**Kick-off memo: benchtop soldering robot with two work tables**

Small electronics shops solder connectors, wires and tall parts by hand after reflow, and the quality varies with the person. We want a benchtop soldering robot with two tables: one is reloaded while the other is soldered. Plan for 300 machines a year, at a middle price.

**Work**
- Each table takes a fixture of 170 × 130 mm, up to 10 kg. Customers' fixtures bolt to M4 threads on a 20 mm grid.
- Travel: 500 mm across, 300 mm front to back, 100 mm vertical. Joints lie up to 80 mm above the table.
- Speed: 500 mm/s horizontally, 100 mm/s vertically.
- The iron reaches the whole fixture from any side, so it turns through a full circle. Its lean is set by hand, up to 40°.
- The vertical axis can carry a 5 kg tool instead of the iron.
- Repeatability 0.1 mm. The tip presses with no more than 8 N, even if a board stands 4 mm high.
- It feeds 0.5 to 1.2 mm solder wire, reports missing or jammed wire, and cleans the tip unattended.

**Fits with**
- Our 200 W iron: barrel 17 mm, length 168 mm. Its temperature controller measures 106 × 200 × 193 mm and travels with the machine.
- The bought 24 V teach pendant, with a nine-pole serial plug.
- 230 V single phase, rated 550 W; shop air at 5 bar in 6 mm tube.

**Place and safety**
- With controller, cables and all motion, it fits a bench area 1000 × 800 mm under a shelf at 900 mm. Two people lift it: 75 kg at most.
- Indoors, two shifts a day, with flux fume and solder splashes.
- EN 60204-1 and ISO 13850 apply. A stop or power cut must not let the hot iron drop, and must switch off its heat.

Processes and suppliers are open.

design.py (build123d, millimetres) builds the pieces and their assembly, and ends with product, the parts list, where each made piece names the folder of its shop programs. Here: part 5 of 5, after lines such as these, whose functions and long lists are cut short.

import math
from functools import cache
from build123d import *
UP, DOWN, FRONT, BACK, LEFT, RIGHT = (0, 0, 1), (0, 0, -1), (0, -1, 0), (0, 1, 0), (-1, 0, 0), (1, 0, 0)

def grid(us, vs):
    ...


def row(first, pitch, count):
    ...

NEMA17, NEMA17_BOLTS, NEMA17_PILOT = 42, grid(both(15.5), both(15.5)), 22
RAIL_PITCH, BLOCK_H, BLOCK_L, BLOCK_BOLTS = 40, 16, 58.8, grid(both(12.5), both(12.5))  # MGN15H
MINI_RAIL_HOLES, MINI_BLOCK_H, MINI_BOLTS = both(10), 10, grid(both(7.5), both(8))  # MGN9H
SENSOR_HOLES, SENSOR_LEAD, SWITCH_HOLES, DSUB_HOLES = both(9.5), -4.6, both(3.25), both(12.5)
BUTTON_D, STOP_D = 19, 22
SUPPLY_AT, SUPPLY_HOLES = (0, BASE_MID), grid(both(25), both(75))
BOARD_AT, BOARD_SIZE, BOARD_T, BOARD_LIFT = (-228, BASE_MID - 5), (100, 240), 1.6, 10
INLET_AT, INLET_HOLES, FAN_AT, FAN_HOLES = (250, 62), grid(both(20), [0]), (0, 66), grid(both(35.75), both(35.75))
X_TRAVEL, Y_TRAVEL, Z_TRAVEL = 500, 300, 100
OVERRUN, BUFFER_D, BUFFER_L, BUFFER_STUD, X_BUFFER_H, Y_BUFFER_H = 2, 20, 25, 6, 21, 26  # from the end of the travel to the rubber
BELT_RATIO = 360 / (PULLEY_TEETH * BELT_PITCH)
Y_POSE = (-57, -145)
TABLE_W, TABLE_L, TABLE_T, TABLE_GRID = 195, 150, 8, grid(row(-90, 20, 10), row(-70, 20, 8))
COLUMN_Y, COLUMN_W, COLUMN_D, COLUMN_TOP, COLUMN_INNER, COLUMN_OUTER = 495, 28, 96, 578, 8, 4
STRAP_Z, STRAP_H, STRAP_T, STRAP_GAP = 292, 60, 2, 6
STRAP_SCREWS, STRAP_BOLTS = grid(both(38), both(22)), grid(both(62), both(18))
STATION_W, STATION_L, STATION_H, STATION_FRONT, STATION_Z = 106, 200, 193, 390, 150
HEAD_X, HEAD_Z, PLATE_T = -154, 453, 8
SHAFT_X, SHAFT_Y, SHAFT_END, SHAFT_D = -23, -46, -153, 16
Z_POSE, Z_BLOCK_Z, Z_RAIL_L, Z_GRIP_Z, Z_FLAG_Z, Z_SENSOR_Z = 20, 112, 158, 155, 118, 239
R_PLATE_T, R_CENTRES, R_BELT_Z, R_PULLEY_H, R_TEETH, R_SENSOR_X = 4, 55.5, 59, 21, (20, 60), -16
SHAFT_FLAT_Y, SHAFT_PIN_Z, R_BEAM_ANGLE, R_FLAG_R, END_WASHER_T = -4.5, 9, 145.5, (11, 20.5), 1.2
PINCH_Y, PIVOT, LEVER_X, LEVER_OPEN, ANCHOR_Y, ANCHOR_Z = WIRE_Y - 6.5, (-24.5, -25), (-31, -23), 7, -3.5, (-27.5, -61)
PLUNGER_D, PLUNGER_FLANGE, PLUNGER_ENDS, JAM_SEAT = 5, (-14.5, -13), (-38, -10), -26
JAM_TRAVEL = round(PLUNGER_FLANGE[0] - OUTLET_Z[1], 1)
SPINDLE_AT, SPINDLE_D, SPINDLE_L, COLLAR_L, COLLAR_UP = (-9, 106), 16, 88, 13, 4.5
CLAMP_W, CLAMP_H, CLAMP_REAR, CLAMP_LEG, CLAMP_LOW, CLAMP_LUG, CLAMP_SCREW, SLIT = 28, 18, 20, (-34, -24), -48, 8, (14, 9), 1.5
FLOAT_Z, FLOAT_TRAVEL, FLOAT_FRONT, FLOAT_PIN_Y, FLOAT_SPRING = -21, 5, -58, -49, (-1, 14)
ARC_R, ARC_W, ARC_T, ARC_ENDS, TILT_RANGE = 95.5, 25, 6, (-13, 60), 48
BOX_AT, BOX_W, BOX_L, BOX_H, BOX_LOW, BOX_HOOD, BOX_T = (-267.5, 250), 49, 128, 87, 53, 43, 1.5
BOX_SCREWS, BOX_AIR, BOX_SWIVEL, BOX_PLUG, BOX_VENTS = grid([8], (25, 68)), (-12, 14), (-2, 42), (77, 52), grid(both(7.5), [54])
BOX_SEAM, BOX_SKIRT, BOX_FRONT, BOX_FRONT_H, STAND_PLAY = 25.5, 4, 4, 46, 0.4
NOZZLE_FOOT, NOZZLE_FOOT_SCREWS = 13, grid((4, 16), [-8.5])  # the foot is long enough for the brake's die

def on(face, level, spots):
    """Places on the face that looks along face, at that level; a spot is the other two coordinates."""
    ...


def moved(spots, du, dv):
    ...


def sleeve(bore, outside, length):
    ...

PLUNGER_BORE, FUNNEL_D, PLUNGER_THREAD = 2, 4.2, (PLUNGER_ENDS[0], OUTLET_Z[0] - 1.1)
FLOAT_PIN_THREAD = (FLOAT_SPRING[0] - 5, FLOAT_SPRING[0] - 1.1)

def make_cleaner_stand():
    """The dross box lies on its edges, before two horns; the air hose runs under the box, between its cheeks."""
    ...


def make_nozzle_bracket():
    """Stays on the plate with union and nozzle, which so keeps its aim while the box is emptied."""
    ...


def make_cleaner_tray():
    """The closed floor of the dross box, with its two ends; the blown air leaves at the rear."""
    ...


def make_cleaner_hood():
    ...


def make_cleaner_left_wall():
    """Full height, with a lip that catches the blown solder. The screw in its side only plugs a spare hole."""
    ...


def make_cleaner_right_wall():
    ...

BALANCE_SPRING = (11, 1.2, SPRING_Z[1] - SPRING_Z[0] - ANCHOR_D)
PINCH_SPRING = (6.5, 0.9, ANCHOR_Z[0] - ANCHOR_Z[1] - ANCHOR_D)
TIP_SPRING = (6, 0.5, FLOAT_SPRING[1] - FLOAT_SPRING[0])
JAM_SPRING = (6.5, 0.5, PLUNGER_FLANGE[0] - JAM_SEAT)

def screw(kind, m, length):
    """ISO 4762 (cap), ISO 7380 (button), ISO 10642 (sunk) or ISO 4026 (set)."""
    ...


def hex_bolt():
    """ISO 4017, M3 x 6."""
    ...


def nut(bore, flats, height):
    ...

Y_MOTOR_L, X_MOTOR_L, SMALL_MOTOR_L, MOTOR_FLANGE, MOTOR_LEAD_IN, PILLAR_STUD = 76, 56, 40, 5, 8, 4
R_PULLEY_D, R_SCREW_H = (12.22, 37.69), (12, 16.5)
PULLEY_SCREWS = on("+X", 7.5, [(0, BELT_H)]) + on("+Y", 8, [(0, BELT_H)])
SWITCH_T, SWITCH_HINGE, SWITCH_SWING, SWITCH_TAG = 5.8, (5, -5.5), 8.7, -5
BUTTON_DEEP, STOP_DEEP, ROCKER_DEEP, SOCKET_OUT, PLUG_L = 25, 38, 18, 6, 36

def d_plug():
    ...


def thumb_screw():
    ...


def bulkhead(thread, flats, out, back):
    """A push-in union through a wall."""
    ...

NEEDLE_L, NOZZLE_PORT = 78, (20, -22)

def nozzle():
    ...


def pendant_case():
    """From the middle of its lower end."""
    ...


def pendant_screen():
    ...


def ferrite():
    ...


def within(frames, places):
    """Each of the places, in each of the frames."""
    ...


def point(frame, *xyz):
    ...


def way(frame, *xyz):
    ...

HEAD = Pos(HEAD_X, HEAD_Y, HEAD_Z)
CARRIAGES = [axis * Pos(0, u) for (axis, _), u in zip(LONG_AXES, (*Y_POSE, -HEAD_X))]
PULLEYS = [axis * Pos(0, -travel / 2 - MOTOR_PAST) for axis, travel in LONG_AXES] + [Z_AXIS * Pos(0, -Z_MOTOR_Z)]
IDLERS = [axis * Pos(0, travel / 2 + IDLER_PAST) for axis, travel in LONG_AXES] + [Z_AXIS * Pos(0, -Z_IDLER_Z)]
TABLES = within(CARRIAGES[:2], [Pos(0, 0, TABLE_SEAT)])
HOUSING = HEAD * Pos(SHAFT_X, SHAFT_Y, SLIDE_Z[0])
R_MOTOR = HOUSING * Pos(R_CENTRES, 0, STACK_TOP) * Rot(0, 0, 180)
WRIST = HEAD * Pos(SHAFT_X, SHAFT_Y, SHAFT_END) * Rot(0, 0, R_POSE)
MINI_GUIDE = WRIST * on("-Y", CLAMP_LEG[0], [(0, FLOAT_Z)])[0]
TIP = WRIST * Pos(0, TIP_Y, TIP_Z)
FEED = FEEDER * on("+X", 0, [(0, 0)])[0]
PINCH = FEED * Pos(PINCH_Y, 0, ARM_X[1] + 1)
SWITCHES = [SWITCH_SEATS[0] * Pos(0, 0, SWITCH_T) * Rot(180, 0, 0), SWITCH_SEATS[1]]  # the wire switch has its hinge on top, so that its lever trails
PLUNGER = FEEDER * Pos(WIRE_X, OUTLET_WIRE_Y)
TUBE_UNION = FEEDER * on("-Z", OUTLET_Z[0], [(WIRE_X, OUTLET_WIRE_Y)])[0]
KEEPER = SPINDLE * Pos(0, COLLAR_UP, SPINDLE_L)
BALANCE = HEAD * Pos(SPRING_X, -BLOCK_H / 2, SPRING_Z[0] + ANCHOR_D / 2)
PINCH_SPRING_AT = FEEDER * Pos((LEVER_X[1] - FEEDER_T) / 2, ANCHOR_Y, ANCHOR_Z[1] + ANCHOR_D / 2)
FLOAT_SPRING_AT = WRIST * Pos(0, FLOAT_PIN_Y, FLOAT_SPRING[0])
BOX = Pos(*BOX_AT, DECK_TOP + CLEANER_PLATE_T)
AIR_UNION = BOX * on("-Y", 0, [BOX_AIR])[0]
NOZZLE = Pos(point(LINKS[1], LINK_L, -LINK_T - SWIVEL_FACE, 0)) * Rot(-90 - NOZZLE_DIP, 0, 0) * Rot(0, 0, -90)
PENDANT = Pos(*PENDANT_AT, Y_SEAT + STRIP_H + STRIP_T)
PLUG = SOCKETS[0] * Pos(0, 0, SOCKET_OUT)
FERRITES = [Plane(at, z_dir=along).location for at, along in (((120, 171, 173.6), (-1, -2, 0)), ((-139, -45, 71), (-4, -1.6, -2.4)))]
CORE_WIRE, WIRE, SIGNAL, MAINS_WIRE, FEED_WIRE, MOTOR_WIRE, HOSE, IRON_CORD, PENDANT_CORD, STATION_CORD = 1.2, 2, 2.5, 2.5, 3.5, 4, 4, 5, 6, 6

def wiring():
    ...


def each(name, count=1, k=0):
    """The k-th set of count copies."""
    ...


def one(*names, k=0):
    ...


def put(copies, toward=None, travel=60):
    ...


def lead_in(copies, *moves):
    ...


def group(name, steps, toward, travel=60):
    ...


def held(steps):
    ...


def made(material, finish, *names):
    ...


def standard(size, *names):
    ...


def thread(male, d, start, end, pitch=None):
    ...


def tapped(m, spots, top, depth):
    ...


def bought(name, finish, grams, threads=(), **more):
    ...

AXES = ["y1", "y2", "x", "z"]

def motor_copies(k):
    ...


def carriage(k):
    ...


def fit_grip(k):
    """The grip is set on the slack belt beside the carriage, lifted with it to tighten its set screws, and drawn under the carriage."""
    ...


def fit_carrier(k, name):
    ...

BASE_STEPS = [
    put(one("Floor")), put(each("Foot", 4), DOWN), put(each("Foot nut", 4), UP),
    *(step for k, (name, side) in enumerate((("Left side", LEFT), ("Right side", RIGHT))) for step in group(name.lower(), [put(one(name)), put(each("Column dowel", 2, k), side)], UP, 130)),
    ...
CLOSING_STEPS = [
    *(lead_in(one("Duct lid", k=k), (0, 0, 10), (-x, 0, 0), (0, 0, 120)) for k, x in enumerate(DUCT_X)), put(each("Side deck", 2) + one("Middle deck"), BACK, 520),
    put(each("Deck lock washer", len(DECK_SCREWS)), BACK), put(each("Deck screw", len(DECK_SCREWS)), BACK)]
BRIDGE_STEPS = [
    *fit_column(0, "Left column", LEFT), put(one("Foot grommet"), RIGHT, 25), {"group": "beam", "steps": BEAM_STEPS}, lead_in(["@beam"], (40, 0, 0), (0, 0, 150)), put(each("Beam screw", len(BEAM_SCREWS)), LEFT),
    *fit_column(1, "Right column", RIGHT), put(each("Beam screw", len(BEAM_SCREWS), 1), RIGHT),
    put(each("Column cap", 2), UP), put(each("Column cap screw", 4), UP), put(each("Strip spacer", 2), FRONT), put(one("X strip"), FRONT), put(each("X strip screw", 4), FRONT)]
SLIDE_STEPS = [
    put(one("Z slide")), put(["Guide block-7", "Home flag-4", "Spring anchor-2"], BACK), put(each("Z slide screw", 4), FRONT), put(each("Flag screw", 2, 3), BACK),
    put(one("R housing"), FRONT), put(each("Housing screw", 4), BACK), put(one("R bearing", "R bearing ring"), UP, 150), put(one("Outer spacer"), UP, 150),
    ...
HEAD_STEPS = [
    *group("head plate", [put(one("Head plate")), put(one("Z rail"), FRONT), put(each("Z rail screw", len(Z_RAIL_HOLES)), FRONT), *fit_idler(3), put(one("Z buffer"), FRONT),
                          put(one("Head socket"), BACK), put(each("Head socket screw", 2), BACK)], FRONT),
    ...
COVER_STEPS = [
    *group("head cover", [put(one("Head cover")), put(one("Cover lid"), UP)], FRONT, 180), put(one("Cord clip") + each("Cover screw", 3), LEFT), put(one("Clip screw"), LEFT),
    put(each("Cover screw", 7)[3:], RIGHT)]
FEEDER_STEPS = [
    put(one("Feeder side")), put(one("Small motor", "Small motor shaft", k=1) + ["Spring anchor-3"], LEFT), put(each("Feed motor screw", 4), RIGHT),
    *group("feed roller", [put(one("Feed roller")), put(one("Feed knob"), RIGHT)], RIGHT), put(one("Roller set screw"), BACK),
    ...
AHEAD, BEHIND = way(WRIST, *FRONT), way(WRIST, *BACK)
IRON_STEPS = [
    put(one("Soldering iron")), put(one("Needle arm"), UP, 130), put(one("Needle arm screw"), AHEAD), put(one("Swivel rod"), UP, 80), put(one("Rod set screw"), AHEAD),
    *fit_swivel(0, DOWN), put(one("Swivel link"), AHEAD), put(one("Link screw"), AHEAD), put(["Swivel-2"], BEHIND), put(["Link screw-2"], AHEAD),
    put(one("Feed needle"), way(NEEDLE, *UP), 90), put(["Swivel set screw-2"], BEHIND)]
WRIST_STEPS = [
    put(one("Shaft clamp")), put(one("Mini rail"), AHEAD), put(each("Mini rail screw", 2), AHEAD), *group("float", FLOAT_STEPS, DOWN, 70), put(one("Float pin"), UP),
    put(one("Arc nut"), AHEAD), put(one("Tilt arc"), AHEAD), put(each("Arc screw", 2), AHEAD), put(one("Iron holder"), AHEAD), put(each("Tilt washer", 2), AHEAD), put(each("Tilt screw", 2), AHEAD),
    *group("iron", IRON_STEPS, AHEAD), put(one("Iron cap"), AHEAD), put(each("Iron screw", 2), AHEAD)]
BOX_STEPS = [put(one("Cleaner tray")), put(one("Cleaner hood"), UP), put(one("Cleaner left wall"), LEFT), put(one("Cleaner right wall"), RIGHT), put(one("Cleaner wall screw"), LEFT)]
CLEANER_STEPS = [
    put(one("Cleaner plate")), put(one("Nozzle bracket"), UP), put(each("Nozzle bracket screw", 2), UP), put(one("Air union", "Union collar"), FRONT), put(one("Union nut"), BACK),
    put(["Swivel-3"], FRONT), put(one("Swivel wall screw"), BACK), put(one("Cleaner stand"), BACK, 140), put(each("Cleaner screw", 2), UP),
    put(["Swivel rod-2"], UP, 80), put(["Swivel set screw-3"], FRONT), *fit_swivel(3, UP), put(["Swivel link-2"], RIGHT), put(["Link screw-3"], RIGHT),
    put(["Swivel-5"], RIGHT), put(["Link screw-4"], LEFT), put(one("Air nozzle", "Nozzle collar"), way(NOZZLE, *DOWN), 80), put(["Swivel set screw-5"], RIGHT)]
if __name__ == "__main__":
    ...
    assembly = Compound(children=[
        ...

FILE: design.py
        BOX * make_cleaner_stand(),  # Cleaner stand-1
        BOX * make_nozzle_bracket(),  # Nozzle bracket-1
        *[p * screw("button", 3, 8) for p in within(BOX, on("+Z", BOX_T, NOZZLE_FOOT_SCREWS))],  # Nozzle bracket screw
        BOX * make_cleaner_tray(),  # Cleaner tray-1
        BOX * make_cleaner_hood(),  # Cleaner hood-1
        BOX * make_cleaner_left_wall(),  # Cleaner left wall-1
        BOX * make_cleaner_right_wall(),  # Cleaner right wall-1
        *[p * screw("button", 4, 8) for p in within(BOX, on("+Z", BOX_T, BOX_SCREWS))],  # Cleaner screw
        BOX * on("-X", -BOX_W / 2, [BOX_PLUG])[0] * screw("button", 3, 5),  # Cleaner wall screw-1
        BOX * on("+Y", BOX_T, [BOX_SWIVEL])[0] * hex_bolt(),  # Swivel wall screw-1
        AIR_UNION * bulkhead(8, 12, 7, 10),  # Air union-1
        AIR_UNION * Pos(0, 0, 7) * sleeve(HOSE, 9, 4),  # Union collar-1
        AIR_UNION * Pos(0, 0, -BOX_T - 4) * nut(8, 13, 4),  # Union nut-1
        NOZZLE * nozzle(),  # Air nozzle-1
        NOZZLE * on("-Y", 4 - NOZZLE_PORT[0], [(0, NOZZLE_PORT[1])])[0] * sleeve(HOSE, 10, 4),  # Nozzle collar-1
        PENDANT * pendant_case(),  # Pendant-1
        PENDANT * pendant_screen(),  # Pendant display-1
        *[p * ferrite() for p in FERRITES],  # Ferrite
        PLUG * d_plug(),  # Pendant plug-1
        *[p * thumb_screw() for p in within(PLUG, on("+Z", 14, grid(DSUB_HOLES, [0])))],  # Thumb screw
    ])

    motors = {"Y": "stepper motor NEMA 23, 76 long, 2.0 N m 3 A", "head": "stepper motor NEMA 23, 56 long, 1.2 N m 2.8 A",
              "Z": "stepper motor NEMA 23, 56 long, 1.2 N m 2.8 A, with power-off brake 2 N m 24 V 5 W", "small": "stepper motor NEMA 17, 40 long, 0.4 N m 1.5 A"}
    units = {"start": "push button 19 mm, 24 V, with a lit ring", "stop": "emergency stop button 22 mm, two positive-break contacts, normally closed, 6 A", "heater": "rocker switch 30 x 22, 250 V 16 A, green",
             "mains": "rocker switch 30 x 22, 250 V 16 A, red", "station": "soldering temperature controller 230 V 200 W with over-temperature cut-out",
             "chain": "drag chain 18 x 30, radius 45, 740 long", "pendant": "teach pendant 24 V RS232", "union": "push-in bulkhead union M8x1 for tube 4", "nozzle": "air nozzle with throttle valve",
             "switch": "microswitch with lever, 30 V 0.1 A", "idler": "toothed idler pulley 3M, 20 teeth, on two ball bearings, bore 5",
             "head plug": "plug-in distributor with keyed and latched plug, 30 poles, 160 V 8 A"}
    silver, steel, black = "aluminium", "steel", "black plastic"
    button_thread, stud_thread = thread(True, BUTTON_D, (0, 0, 0), (0, 0, -14), 1), thread(True, 6, (0, 0, 0), (0, 0, -7))
    pillar_stud = thread(True, 3, (0, 0, 0), (0, 0, -PILLAR_STUD))
    pieces = {
        **made("aluminium 6063-T6", silver, "Table carrier", "Head carrier", "Left side", "Right side", "Front panel", "Y channel", "Y strip", "Left column", "Right column", "Beam", "X strip"),
        **made("aluminium 6061-T6", silver, "Bearer", "Belt grip", "Stop block", "Table", "Strip spacer", "Head plate", "Z slide", "R housing", "Switch bar",
               "Outer spacer", "Pulley spacer", "Feeder bracket", "Feeder plate", "Feeder side", "Feeder cheek", "Pressure arm", "Release lever", "Guide spool", "Outlet block", "Spool spindle",
               "Spool keeper", "Feed knob", "Shaft clamp", "Float block", "Tilt arc", "Iron holder", "Iron cap", "Needle arm", "Swivel link", "Cleaner plate"),
        **made("aluminium 5052-H32", silver, "Front cap", "Y end plate", "Column cap", "X motor cover", "R motor plate", "Head bottom"),
        **made("steel DC01", "#b9bcc0 paint", "Side deck", "Middle deck", "Rear panel", "Head cover", "Cover lid", "Motor guard"),
        **made("steel DC01", "black paint", "Station strap", "Cleaner stand", "Nozzle bracket", "Cleaner tray", "Cleaner hood", "Cleaner left wall", "Cleaner right wall"),
        **made("steel DC01", "zinc steel", "Home flag", "R flag", "Chain bracket", "Clamp plate"),
        **made("mild steel S235", "zinc steel", "Floor", "Carriage plate", "Idler slide", "Arc nut"),
        **made("stainless steel 304", "stainless steel", "Feeder top cover", "Feeder front cover", "Feeder bottom cover", "Wiring cover"),
        **made("stainless steel 303", "stainless steel", "Pivot shaft", "Swivel rod", "Swivel"),
        **made("steel C45", "chrome", "R shaft"),
        **made("steel C45", "brass", "Feed roller"),
        **made("alloy steel 42CrMo4", "blackened steel", "Idler pin"),
        **made("brass C360", "brass", "Jam plunger", "Float pin"),
        **made("spring steel", steel, "Balance spring", "Pinch spring", "Float spring", "Jam spring"),
        **made("FR4", "green plastic", "Motion board"),
        **standard("ISO4762 M2x10", "Switch screw", "Bar screw"),
        **standard("ISO4762 M3x8", "Valve screw", "Sensor screw", "Z slide screw", "R motor screw", "Mini rail screw", "Link screw", "Head socket screw"),
        **standard("ISO4762 M3x10", "Float screw"),
        **standard("ISO4762 M3x12", "Y rail screw", "X rail screw", "Z rail screw", "Needle arm screw"),
        **standard("ISO4762 M4x8", "Floor screw"),
        **standard("ISO4762 M4x10", "Pinch screw", "Cleaner plate screw"),
        **standard("ISO4762 M4x12", "Motor screw", "Carrier screw", "Table screw", "Head plate screw", "Housing screw", "Retainer screw"),
        **standard("ISO4762 M4x16", "Idler screw", "Feeder bracket screw", "Keeper screw", "Tilt screw"),
        **standard("ISO4762 M4x20", "Shaft clamp screw", "Iron screw"),
        **standard("ISO4762 M4x40", "Feeder screw"),
        **standard("ISO4762 M5x12", "Shaft end screw"),
        **standard("ISO4762 M5x16", "Channel screw"),
        **standard("ISO4762 M5x20", "Stop block screw"),
        **standard("ISO4762 M5x30", "Bearer screw"),
        **standard("ISO4762 M6x16", "Spindle screw"),
        **standard("ISO4762 M8x16", "Column screw"),
        **standard("ISO7380 M2.5x8", "Y strip screw"),
        **standard("ISO7380 M3x5", "Flag screw", "Cleaner wall screw", "Spare screw"),
        **standard("ISO7380 M3x6", "Board screw", "Inlet screw", "Motor cover screw", "Wiring cover screw", "Feeder cover screw"),
        **standard("ISO7380 M3x8", "Cap screw", "Column cap screw", "Head bottom screw", "Cover screw", "Clip screw", "Deck screw", "Guard screw", "Nozzle bracket screw"),
        **standard("ISO7380 M3x12", "Feeder wall screw", "Outlet screw"),
        **standard("ISO7380 M3x16", "Saddle screw"),
        **standard("ISO7380 M3x20", "Spool screw"),
        **standard("ISO7380 M4x6", "Duct screw", "Earth screw", "Chain screw"),
        **standard("ISO7380 M4x8", "Supply screw", "Station screw", "Chain bracket screw", "Cleaner screw"),
        **standard("ISO7380 M4x10", "Rear screw", "Fan screw", "End plate screw", "Strap screw", "Earth stud"),
        **standard("ISO7380 M4x25", "X strip screw"),
        **standard("ISO7380 M4x40", "Beam screw"),
        **standard("ISO7380 M5x10", "Front screw"),
        **standard("ISO7380 M5x12", "Side screw"),
        **standard("ISO10642 M3x8", "Block screw"),
        **standard("ISO10642 M3x10", "Grip screw", "Feed motor screw"),
        **standard("ISO10642 M3x12", "Arc screw"),
        **standard("ISO4026 M3x4", "R motor set screw", "Roller set screw", "Rod set screw", "Swivel set screw"),
        **standard("ISO4026 M3x6", "Arm set screw", "Lever set screw", "Grip set screw"),
        **standard("ISO4026 M4x4", "Pulley set screw"),
        **standard("ISO4026 M4x8", "R shaft set screw"),
        **standard("ISO4017 M3x6", "Swivel wall screw"),
        **standard("ISO4032 M4", "Earth nut"),
        **standard("ISO4035 M8", "Foot nut"),
        **standard("ISO7089 M4", "Idler washer", "Tilt washer"),
        **standard("CLINCH M4", "Chain nut"),
        **standard("ISO4035 M8x1", "Union nut", "Air outlet nut"),
        **standard("ISO4035 M12x1", "Air inlet nut"),
        **standard("ISO4035 M12x1.5", "Gland nut"),
        **standard("GLAND M12", "Cable gland"),
        **standard("ISO2338 4x10", "Table dowel", "Bearer dowel", "Channel dowel", "Beam dowel"),
        **standard("ISO2338 4x28", "Shaft pin"),
        **standard("ISO2338 6x20", "Column dowel"),
        **standard("DIN6799 4", "Idler clip", "Pivot clip"),
        **standard("BEARING 624", "Pinch roller", "Pinch roller ring"),
        **standard("BEARING 6201", "R bearing", "R bearing ring"),
        "Foot": bought("rubber foot 30 x 12 with stud M8", "black rubber", 25, [thread(True, 8, (0, 0, 0), (0, 0, -8))]),
        "Slot nut": bought("slot nut M8, size 8, with sprung ball", "zinc steel", 14, tapped(8, [(0, 0)], 2, 8)),
        "Buffer": bought("rubber buffer 20 x 25, 70 Shore A, 100 N/mm, with stud M6", "black rubber", 18, [thread(True, 6, (0, 0, 0), (0, 0, -BUFFER_STUD))]),
        "Z buffer": bought("stop pin 12 x 14, steel in a rubber sleeve, with stud M6", "black rubber", 8, [stud_thread]),
        "Spring anchor": bought("spring anchor M4 with groove, 13 high", "zinc steel", 2, [thread(True, 4, (0, 0, 0), (0, 0, -6))]),
        "Board pillar": bought("hexagon pillar M3 x 10", "brass", 2, [pillar_stud, *tapped(3, [(0, 0)], BOARD_LIFT, BOARD_LIFT - 0.5)]),
        "Jack post": bought("D-sub jack post M3", "zinc steel", 1, [pillar_stud, *tapped(3, [(0, 0)], SOCKET_OUT - 1, SOCKET_OUT - 1.5)]),
        "Thumb screw": bought("D-sub thumb screw M3", "#1c3f94 plastic", 2, [thread(True, 3, (0, 0, -12), (0, 0, -17.5))]),
        "Y motor": bought(motors["Y"], "black paint", 1065), "Y motor shaft": bought(motors["Y"], steel, 35),
        "Head motor": bought(motors["head"], "black paint", 673), "Head motor shaft": bought(motors["head"], steel, 27),
        "Z motor": bought(motors["Z"], "black paint", 1020), "Z motor shaft": bought(motors["Z"], steel, 40),
        "Small motor": bought(motors["small"], "black paint", 271, tapped(3, NEMA17_BOLTS, 0, 5)), "Small motor shaft": bought(motors["small"], steel, 9),
        "Drive pulley": bought("timing pulley 3M, 20 teeth, bore 8, without hub", "aluminium", 7, [thread(False, 4, point(p, 0, 0, 0.5), point(p, 0, 0, -4)) for p in PULLEY_SCREWS]),
        "Idler": bought(units["idler"], "aluminium", 9), "Idler hub": bought(units["idler"], steel, 2),
        "Wave spring": bought("wave spring 18 x 13, 7 high when free, 110 N at 3", "stainless steel", 1),
        "R motor pulley": bought(f"timing pulley GT2, {R_TEETH[0]} teeth, bore 5", "aluminium", 6, [thread(False, 3, (8, 0, R_SCREW_H[0]), (2, 0, R_SCREW_H[0]))]),
        "R shaft pulley": bought(f"timing pulley GT2, {R_TEETH[1]} teeth, bore 12", "aluminium", 38, [thread(False, 4, (12.5, 0, R_SCREW_H[1]), (-SHAFT_FLAT_Y, 0, R_SCREW_H[1]))]),
        "Y belt": bought("timing belt 3M, 9 wide, endless, 855 long", "black rubber", 22, material="rubber"),
        "X belt": bought("timing belt 3M, 9 wide, endless, 1257 long", "black rubber", 32, material="rubber"),
        "Z belt": bought("timing belt 3M, 9 wide, endless, 516 long", "black rubber", 13, material="rubber"),
        "R belt": bought("timing belt GT2, 6 wide, endless, 194 long", "black rubber", 2, material="rubber"),
        "Y rail": bought("linear rail MGN15, 380 long", steel, 403), "X rail": bought("linear rail MGN15, 580 long", steel, 615), "Z rail": bought("linear rail MGN15, 158 long", steel, 167),
        "Guide block": bought("linear guide block MGN15H", steel, 92, tapped(3, BLOCK_BOLTS, BLOCK_H, 5)),
        "Mini rail": bought("linear rail MGN9, 50 long", steel, 19),
        "Mini block": bought("linear guide block MGN9H", steel, 26, tapped(3, MINI_BOLTS, MINI_BLOCK_H, 3.5)),
        "Home sensor": bought("slotted photo sensor 24 V NPN, with plug", black, 4),
        "Feeder switch": bought(units["switch"], black, 1), "Switch lever": bought(units["switch"], "stainless steel", 0.1),
        "Drag chain": bought(units["chain"], black, 110), "Drag chain loop": bought(units["chain"], black, 260),
        "Push button": bought("push button 19 mm, 24 V", "stainless steel", 16, [button_thread]),
        "Start button": bought(units["start"], "stainless steel", 16, [button_thread]), "Light ring": bought(units["start"], "#22d060 plastic", 1),
        "Button nut": bought("panel nut M19x1", "zinc steel", 3, [thread(False, BUTTON_D, (0, 0, 0), (0, 0, 3), 1)]),
        "Stop switch": bought(units["stop"], "yellow plastic", 35, [thread(True, STOP_D, (0, 0, 0), (0, 0, -14), 1)]), "Stop head": bought(units["stop"], "red plastic", 10),
        "Stop nut": bought("panel nut M22x1", black, 2, [thread(False, STOP_D, (0, 0, 0), (0, 0, 4), 1)]),
        "Heater switch": bought(units["heater"], black, 12, material="PA6"), "Green rocker": bought(units["heater"], "#157a3c plastic", 2),
        "Mains switch": bought(units["mains"], black, 12, material="PA6"), "Red rocker": bought(units["mains"], "#e02818 plastic", 2),
        "D socket": bought("D-sub panel socket, 9 poles", "zinc steel", 7),
        "Pendant plug": bought("D-sub plug, 9 poles, moulded", "#1c3f94 plastic", 22),
        "Pendant": bought(units["pendant"], "#8d9694 plastic", 420), "Pendant display": bought(units["pendant"], "#a9d3c4 plastic", 20),
        "Ferrite": bought("ferrite sleeve on the cable", black, 22),
        "Power supply": bought("enclosed power supply 230 V to 24 V 350 W", "aluminium", 760, tapped(4, SUPPLY_HOLES, 5, 5)),
        "Stepper driver": bought("stepper driver 24 V 4.2 A", "black paint", 280),
        "Relay": bought("force-guided power relay, 25 A at 250 V AC or 30 V DC, with mirror contact and finger-safe terminals, coil 24 V", black, 90),
        "Fuse block": bought("blade fuse block 32 V with two feeds and a return bar, fuses 6 x 5 A and 2 A", black, 110),
        "Inrush limiter": bought("inrush limiter, NTC 1 ohm 20 A, in a vented case", black, 25),

        "Mains terminals": bought("finger-safe terminal block, 5 poles of 4 clamps, 500 V 32 A", "grey plastic", 40),
        "Cord saddle": bought("cable saddle for two cords of 8", "white plastic", 2, material="PA6"),
        "Head socket": bought(units["head plug"], "white plastic", 35), "Head plug": bought(units["head plug"], black, 15),
        "Air valve": bought("solenoid valve 2/2, 24 V 3 W, 7 bar", "aluminium", 110),
        "Mains inlet": bought("IEC C14 inlet with filter and fuse, 250 V 6 A", black, 60),
        "Fan": bought("fan 80 x 25, 24 V 2 W", black, 85, tapped(4, FAN_HOLES, 25, 25)),
        "Lock washer": bought("toothed lock washer DIN 6798 A4.3", "zinc steel", 0.2), "Shaft lock washer": bought("toothed lock washer DIN 6798 A5.3", "zinc steel", 0.3),
        "Earth washer": bought("toothed lock washer DIN 6798 A4.3", "zinc steel", 0.2), "Shaft end washer": bought("large washer ISO 7093 M5", "stainless steel", 1.4),
        "Deck lock washer": bought("toothed lock washer DIN 6798 A3.2", "zinc steel", 0.1), "Keeper spring washer": bought("spring lock washer DIN 7980 for M4", "stainless steel", 0.2),
        "Cable bush": bought("push-in rubber grommet for a hole of 8", "black rubber", 0.4, material="rubber"),
        "Head bush": bought("push-in rubber grommet for a hole of 16", "black rubber", 1, material="rubber"),
        "Foot grommet": bought("rubber grommet for a window of 32 x 24, 20 deep", "black rubber", 3, material="rubber"),
        "Window grommet": bought("rubber grommet for a window of 32 x 24, 8 deep", "black rubber", 2, material="rubber"),
        "Cable tie": bought("cable tie 2.5 wide", black, 0.2, material="PA6"),
        "Earth lug": bought("ring terminal M4", "brass", 1),
        "Duct": bought("slotted wiring duct 60 x 50", "grey plastic", 70, material="PVC"), "Duct lid": bought("lid for wiring duct 60", "grey plastic", 28, material="PVC"),
        "Cord clip": bought("cable clip 6, nylon", "white plastic", 1),
        "Air inlet": bought("push-in bulkhead union M12x1 for tube 6", "brass", 22, [thread(True, 12, (0, 0, 0), (0, 0, -16), 1)]),
        "Air union": bought(units["union"], "brass", 9, [thread(True, 8, (0, 0, 0), (0, 0, -10), 1)]), "Union collar": bought(units["union"], "#2a5fd0 plastic", 0.2),
        "Air outlet": bought("push-in bulkhead union M8x1 for tube 4, nickel-plated", "chrome", 9, [thread(True, 8, (0, 0, 0), (0, 0, -10), 1)]),
        "Air nozzle": bought(units["nozzle"], "stainless steel", 20), "Nozzle collar": bought(units["nozzle"], "#2a5fd0 plastic", 0.2),
        "Tube union": bought("push-in union for tube 3, with a female M4", "stainless steel", 4, [thread(False, 4, (0, 0, 0), (0, 0, 6))]),
        "Feed needle": bought("solder feed needle, bore 1.3", "stainless steel", 6),
        "Soldering iron": bought("soldering iron cartridge 200 W with thermocouple", "stainless steel", 150),
        "Temperature controller": bought(units["station"], "#d9dbd6 paint", 3200, [thread(False, 4, (STATION_W / 2, y, z), (STATION_W / 2 - 8, y, z))
                                                                                  for y, z in moved(STRAP_BOLTS, COLUMN_Y - STATION_FRONT, STRAP_Z - STATION_Z)]),
        "Controller front": bought(units["station"], black, 120), "Controller display": bought(units["station"], "#36455c plastic", 8), "Controller key": bought(units["station"], "#1fa040 plastic", 1),
    }
    pieces["Float pin"]["threads"] = [thread(True, 3, (0, 0, FLOAT_PIN_THREAD[1]), (0, 0, FLOAT_PIN_THREAD[0]))]
    pieces["Jam plunger"]["threads"] = [thread(True, 4, (0, 0, PLUNGER_THREAD[1]), (0, 0, PLUNGER_THREAD[0]))]
    pieces["Float block"]["threads"] = [thread(False, 3, (0, FLOAT_PIN_Y, FLOAT_SPRING[0]), (0, FLOAT_PIN_Y, FLOAT_SPRING[0] - 6))]

    order = [
        *BASE_STEPS, *BRIDGE_STEPS, put(one("Station strap"), RIGHT), put(each("Lock washer", 10)[2:6], RIGHT), put(each("Strap screw", 4), RIGHT),
        put(one("Temperature controller", "Controller front", "Controller display") + each("Controller key", 3), LEFT), put(each("Lock washer", 10)[6:], RIGHT),
        put(each("Station screw", 4), RIGHT), *HEAD_STEPS, *group("feeder", FEEDER_STEPS, FRONT, 130), put(each("Feeder screw", 2), BACK, 130), *COVER_STEPS,
        put(one("Drag chain", "Drag chain loop"), BACK, 80), put(each("Chain screw", 4), UP), put(one("Head plug"), BACK, 100), *CLOSING_STEPS,
        {"group": "wrist", "steps": WRIST_STEPS}, lead_in(["@wrist"], (0, 0, -CLAMP_H - 1), (0, -350, 0)), put(one("Shaft pin", "Shaft clamp screw"), way(WRIST, *RIGHT)),
        *group("cleaner", CLEANER_STEPS, LEFT, 130), put(each("Cleaner plate screw", 2), UP), {"group": "dross box", "steps": BOX_STEPS}, lead_in(["@dross box"], (0, 0, BOX_SKIRT + 0.5), (-100, 0, 0)),
        put(one("Pendant plug"), FRONT), put(each("Thumb screw", 2), FRONT), put(one("Pendant", "Pendant display") + each("Ferrite", 2), UP)]

    def rotor_body(k):
        return [motor_copies(k)[1], *one("Drive pulley", k=k), *each("Pulley set screw", 2, k)]

    bodies = {
        **{f"table {k + 1}": held(carriage(k) + fit_grip(k) + fit_carrier(k, f"Table carrier-{k + 1}")) + one("Table", k=k) + each("Table dowel", 2, k) + each("Table screw", 4, k) for k in (0, 1)},
        **{AXES[k] + " rotor": rotor_body(k) for k in range(4)}, **{AXES[k] + " idler": one("Idler", k=k) for k in range(4)},
        "r rotor": one("Small motor shaft", "R motor pulley", "R motor set screw"),
        "r shaft": one("R shaft", "Wave spring", "Pulley spacer", "R shaft pulley", "R shaft set screw", "R flag", "Shaft end washer", "Shaft lock washer", "Shaft end screw", "Shaft clamp", "Shaft pin",
                       "Shaft clamp screw", "Mini rail", "Float spring") + each("R bearing ring", 2) + each("Mini rail screw", 2),
        "float": one("Float block", "Mini block", "Float pin", "Tilt arc") + each("Float screw", 4) + each("Arc screw", 2),
        "iron": held(IRON_STEPS) + one("Iron holder", "Iron cap", "Arc nut") + each("Iron screw", 2) + each("Tilt screw", 2) + each("Tilt washer", 2),
        "feed rotor": ["Small motor shaft-2", *one("Feed roller", "Feed knob", "Roller set screw")],
        "pinch roller": one("Pinch roller"),
        "pressure arm": [*one("Pivot shaft", "Pivot clip", "Pressure arm", "Arm set screw", "Pinch roller ring", "Pinch screw", "Release lever", "Lever set screw"), "Spring anchor-4"],
        "jam plunger": one("Jam plunger", "Tube union"), "wire lever": one("Switch lever"), "jam lever": one("Switch lever", k=1), "keeper": one("Spool keeper"),
        "pendant": one("Pendant", "Pendant display", "Ferrite")}
    for name, copies in (("z slide", held(SLIDE_STEPS + fit_grip(3))),
                         ("head", held(carriage(2) + fit_grip(2) + fit_carrier(2, "Head carrier-1") + HEAD_STEPS + FEEDER_STEPS + COVER_STEPS)
                          + each("Feeder screw", 2) + each("Chain screw", 2, 1) + one("Drag chain loop", "Head plug"))):
        bodies[name] = [c for c in copies if not any(c in taken for taken in bodies.values())]

    def joint(name, kind, parent, child, frame, axis, **more):
        return {"name": name, "type": kind, "on": parent, "moves": child, "at": point(frame, 0, 0, 0), "axis": list(axis), **more}

    def travel_range(travel, pose):
        return [-travel / 2 - OVERRUN - pose, travel / 2 + OVERRUN - pose]

    def spring(name, frame, length, low, high):
        return {"copy": name + "-1", "from": [low, point(frame, 0, 0, 0)], "to": [high, point(frame, 0, 0, length)]}

    ranges = [travel_range(Y_TRAVEL, Y_POSE[0]), travel_range(Y_TRAVEL, Y_POSE[1]), travel_range(X_TRAVEL, HEAD_X), [-Z_POSE, Z_TRAVEL - Z_POSE]]
    parents, belts = ["frame", "frame", "frame", "head"], ["Y belt-1", "Y belt-2", "X belt-1", "Z belt-1"]
    buffers = [(name, each("Buffer", 2, k)) for k, name in enumerate(each("Table carrier", 2) + one("Head carrier"))] + [("Guide block-7", each("Z buffer", 2))]
    solder_joint = [{"move": {"z": 8 - Z_POSE}, "seconds": 0.3}, {"move": {"feed": 60}, "seconds": 0.3}, {"move": {"z": 10}, "seconds": 0.3}]

    product = {
        "name": "Benchtop twin-table soldering robot",
        "yearly": 300,
        "pieces": pieces,
        "bodies": {"frame": one("Floor"), **bodies},
        # Set screws, the pinch screw, the float pin, the tube union and the screws of rails, blocks and grips go in with thread lock.
        "joins": [
            *([f"Idler pin-{k}", f"Idler slide-{k}", "press"] for k in row(1, 1, 4)), ["Feed knob-1", "Feed roller-1", "press"], ["Shaft pin-1", "R shaft-1", "press"],
            *([f"{dowels}-{k + 1}", seats[k // 2], "press"] for k in range(4) for dowels, seats in (("Table dowel", each("Table carrier", 2)), ("Bearer dowel", each("Bearer", 2)), ("Channel dowel", each("Bearer", 2)))),
            *([pin, side, "press"] for k, side in enumerate(one("Left side", "Right side")) for pin in each("Column dowel", 2, k)),
            *([pin, "Beam-1", "press"] for pin in each("Beam dowel", 4)),
            *([f"Cable bush-{k + 1}", wall, "press"] for k, wall in enumerate(each("Y channel", 2) + one("Beam", "Feeder plate", "Feeder plate", "Feeder top cover", "Wiring cover"))),
            ["Foot grommet-1", "Left side-1", "press"], ["Window grommet-1", "Left column-1", "press"], ["Window grommet-2", "Beam-1", "press"],
            ["Head bush-1", "Head plate-1", "press"], ["Cable tie-1", "Feeder plate-1", "tie"], *([name, "Chain bracket-1", "press"] for name in each("Chain nut", 2)),
            ["Cleaner tray-1", "Cleaner stand-1", "rests"],  # the dross box lifts out by hand: up over the cheeks, and to the left from under the nozzle
            ["Shaft clamp-1", "R shaft-1", "clamp"], ["Iron cap-1", "Soldering iron-1", "clamp"], ["Needle arm-1", "Soldering iron-1", "clamp"],
            ["Cover lid-1", "Head cover-1", "weld"], *([wall, "Cleaner tray-1", "weld"] for wall in one("Cleaner left wall", "Cleaner right wall", "Cleaner hood")),
            ["Heater switch-1", "Front panel-1", "snap"], ["Mains switch-1", "Front panel-1", "snap"], ["Duct lid-1", "Duct-1", "snap"], ["Duct lid-2", "Duct-2", "snap"]],
        "joints": [
            *(joint(AXES[k], "slide", "frame", f"table {k + 1}", CARRIAGES[k], BACK, range=ranges[k]) for k in (0, 1)),
            # Homing: Z goes up; if the X flag is in its sensor, X runs right until it is free, where an iron tilted up to 24 degrees clears the column all round; then R, then X, then both Y.
            # The controller lifts Z before it runs X or R over the cleaner. Near the left column, and with more tilt near both, it also has to limit R, which a range can't say
            joint("x", "slide", "frame", "head", CARRIAGES[2], RIGHT, range=ranges[2], after={"z": ranges[3][1]}),
            joint("z", "slide", "head", "z slide", HEAD * Pos(SHAFT_X, 0, Z_BLOCK_Z), UP, range=ranges[3]),
            joint("r", "hinge", "z slide", "r shaft", HOUSING, UP, range=[-180, 180], after={"z": ranges[3][1]}),
            joint("float", "slide", "r shaft", "float", MINI_GUIDE, UP, range=[0, FLOAT_TRAVEL]),
            joint("tilt", "hinge", "float", "iron", TIP, AHEAD, range=[0, TILT_RANGE], holds_by=["Iron holder-1", "Tilt arc-1"]),
            joint("feed", "hinge", "head", "feed rotor", FEED, RIGHT),
            joint("pressure arm", "hinge", "head", "pressure arm", FEED * Pos(*PIVOT), RIGHT, range=[0, LEVER_OPEN]),
            joint("pinch roller", "hinge", "pressure arm", "pinch roller", PINCH, RIGHT),
            joint("jam plunger", "slide", "head", "jam plunger", TUBE_UNION, DOWN, range=[0, JAM_TRAVEL]),
            joint("wire lever", "hinge", "head", "wire lever", SWITCHES[0] * Pos(*SWITCH_HINGE), LEFT, range=[0, SWITCH_SWING], holds_by="load"),  # the solder wire presses it
            joint("jam lever", "hinge", "head", "jam lever", SWITCHES[1] * Pos(*SWITCH_HINGE), RIGHT, range=[0, SWITCH_SWING]),
            joint("keeper", "hinge", "head", "keeper", KEEPER * Pos(0, -COLLAR_UP / 2), FRONT, holds_by=one("Keeper spring washer", "Spool keeper")),
            *(joint(AXES[k] + " motor", "hinge", parents[k], AXES[k] + " rotor", PULLEYS[k], way(PULLEYS[k], *UP)) for k in range(4)),
            *(joint(AXES[k] + " idler", "hinge", parents[k], AXES[k] + " idler", IDLERS[k], way(IDLERS[k], *UP)) for k in range(4)),
            joint("r motor", "hinge", "z slide", "r rotor", R_MOTOR, UP),
            joint("pendant", "slide", "frame", "pendant", PENDANT, (0.8, 0, 0.6), range=[0, 150], loose=True)],
        "stops": [
            *({"joint": AXES[k], "at": at, "between": [buffers[k][0], buffer]} for k in range(4) for at, buffer in zip(ranges[k], buffers[k][1])),
            {"joint": "float", "at": 0, "between": ["Float pin-1", "Shaft clamp-1"]}, {"joint": "float", "at": FLOAT_TRAVEL, "between": ["Float block-1", "Shaft clamp-1"]},
            {"joint": "tilt", "at": 0, "between": ["Tilt screw-2", "Tilt arc-1"]}, {"joint": "tilt", "at": TILT_RANGE, "between": ["Tilt screw-1", "Tilt arc-1"]},
            {"joint": "pressure arm", "at": 0, "between": ["Pinch roller-1", "Feed roller-1"]}, {"joint": "pressure arm", "at": LEVER_OPEN, "between": ["Release lever-1", "Small motor-2"]},
            {"joint": "jam plunger", "at": 0, "between": one("Tube union", "Outlet block")}, {"joint": "jam plunger", "at": JAM_TRAVEL, "between": one("Jam plunger", "Outlet block")}],
        "followers": [{"joint": "jam lever", "between": ["Switch lever-2", "Jam plunger-1"], "toward": -1}],
        "couples": [
            *({"follows": AXES[k] + " motor", "drive": AXES[k], "ratio": BELT_RATIO if k < 2 else -BELT_RATIO, "between": one("Drive pulley", "Belt grip", k=k), "belt": belts[k]} for k in range(4)),
            *({"follows": AXES[k] + " idler", "drive": AXES[k] + " motor", "between": one("Idler", "Drive pulley", k=k), "belt": belts[k]} for k in range(4)),
            {"follows": "r motor", "drive": "r", "between": one("R motor pulley", "R shaft pulley"), "belt": "R belt-1"},
            {"follows": "pinch roller", "drive": "feed", "between": one("Pinch roller", "Feed roller"), "friction": True}],
        "springs": [spring("Balance spring", BALANCE, BALANCE_SPRING[2], "z slide", "head"), spring("Pinch spring", PINCH_SPRING_AT, PINCH_SPRING[2], "head", "pressure arm"),
                    spring("Float spring", FLOAT_SPRING_AT, TIP_SPRING[2], "float", "r shaft"), spring("Jam spring", PLUNGER * Pos(0, 0, JAM_SEAT), JAM_SPRING[2], "head", "jam plunger")],
        "drives": [
            *({"joint": AXES[k], "by": motor_copies(k), "rated": rated, "peak": peak, "speed": speed} for k, (rated, peak, speed) in enumerate(((105, 200, 500), (105, 200, 500), (70, 125, 500)))),
            {"joint": "z", "by": motor_copies(3), "rated": 95, "peak": 125, "speed": 100, "brake": True},  # the brake holds 210 N; slide and payload weigh 68
            {"joint": "r", "by": one("Small motor", "Small motor shaft"), "rated": 0.9, "peak": 1.2, "speed": 180},
            {"joint": "feed", "by": one("Small motor", "Small motor shaft", k=1), "rated": 0.3, "peak": 0.4, "speed": 240}],
        "tools": [{"on": "R shaft-1", "at": point(WRIST, 0, 0, 0), "payload_kg": 5}, *({"on": f"Table-{k + 1}", "at": point(TABLES[k], 0, 0, TABLE_T), "payload_kg": 10} for k in (0, 1))],
        # 230 V, 3 A: inlet with fuse -> mains terminals -> red rocker (both poles) -> mains terminals -> supply; from there Relay-1 -> green rocker -> gland -> temperature controller,
        # which feeds the iron with safe low voltage through the head's plug. Earth: inlet, supply, rear panel and temperature controller each have a lug and a screw on the floor;
        # toothed washers bond the painted decks and the strap, and bare threads the anodised profiles.
        # 24 V, 14.6 A from the supply: Relay-2 -> inrush limiter -> fuse block, 5 A to each of six drivers (Y1, Y2 3 A; X, Z 2.8 A; R, feed 1.5 A), each with a cable to its motor;
        # and fuse block, 2 A -> board plug "power", 0.9 A. All returns end on the block's bar.
        # 5 V, 0.3 A from the board's regulator: controller chip, RS232 chip, and the step, direction plugs "step ..." to the drivers.
        # Inputs of the board: five home sensors ("... home", 24 V), the feeder's switches ("wire out", "jam") and five buttons ("buttons"). RS232: "pendant" and "serial".
        # Outputs of the board, 24 V: "relay" (both coils), "brake" (Z, 0.2 A), "valve", "fan", and the two light rings on "buttons".
        # Stop button ("stop"): one contact drops a self-holding relay on the board, and with it drivers, heater and air, and lets the brake close; the other cuts the drivers' step inputs.
        # Only the reset button, on the same plug, brings that relay in again, and only through the mirror contacts of both power relays, so not if one has welded.
        # All leads of the head end in its socket, and the chain's cables in one plug; motors and sensors have plugs of their own.
        # The leads of motors, home sensors, step inputs, RS232 and the iron, and those in the chain, have several cores and are one cable each
        # Air, 5 bar: inlet -> valve -> outlet on the rear panel -> over the deck and under the dross box to the cleaner's union -> nozzle, which blows 8 in front of the tip.
        "cables": wiring(),
        "order": order,
        "show": [
            {"move": {"z": 60, "pendant": 150}, "seconds": 0.6}, {"move": {"x": -79}, "seconds": 0.4}, {"move": {"z": 5}, "seconds": 0.6}, {"move": {"z": 60}, "seconds": 0.6},
            {"move": {"x": 40, "y1": 40, "y2": 150, "r": -45}, "seconds": 0.7}, *solder_joint,
            {"move": {"x": 230, "y1": -93, "y2": 200, "z": 70, "r": 90}, "seconds": 1.4}, {"move": {"z": 8 - Z_POSE}, "seconds": 0.6}, {"move": {"feed": 240}, "seconds": 0.4},
            {"move": {"z": 60}, "seconds": 0.5}, {"move": {"x": 0, "y1": 0, "y2": 0, "r": 0, "z": 0}, "seconds": 1.2}],
        "spec": {"grams": 65000, "volts": 230, "watts": 550},
    }
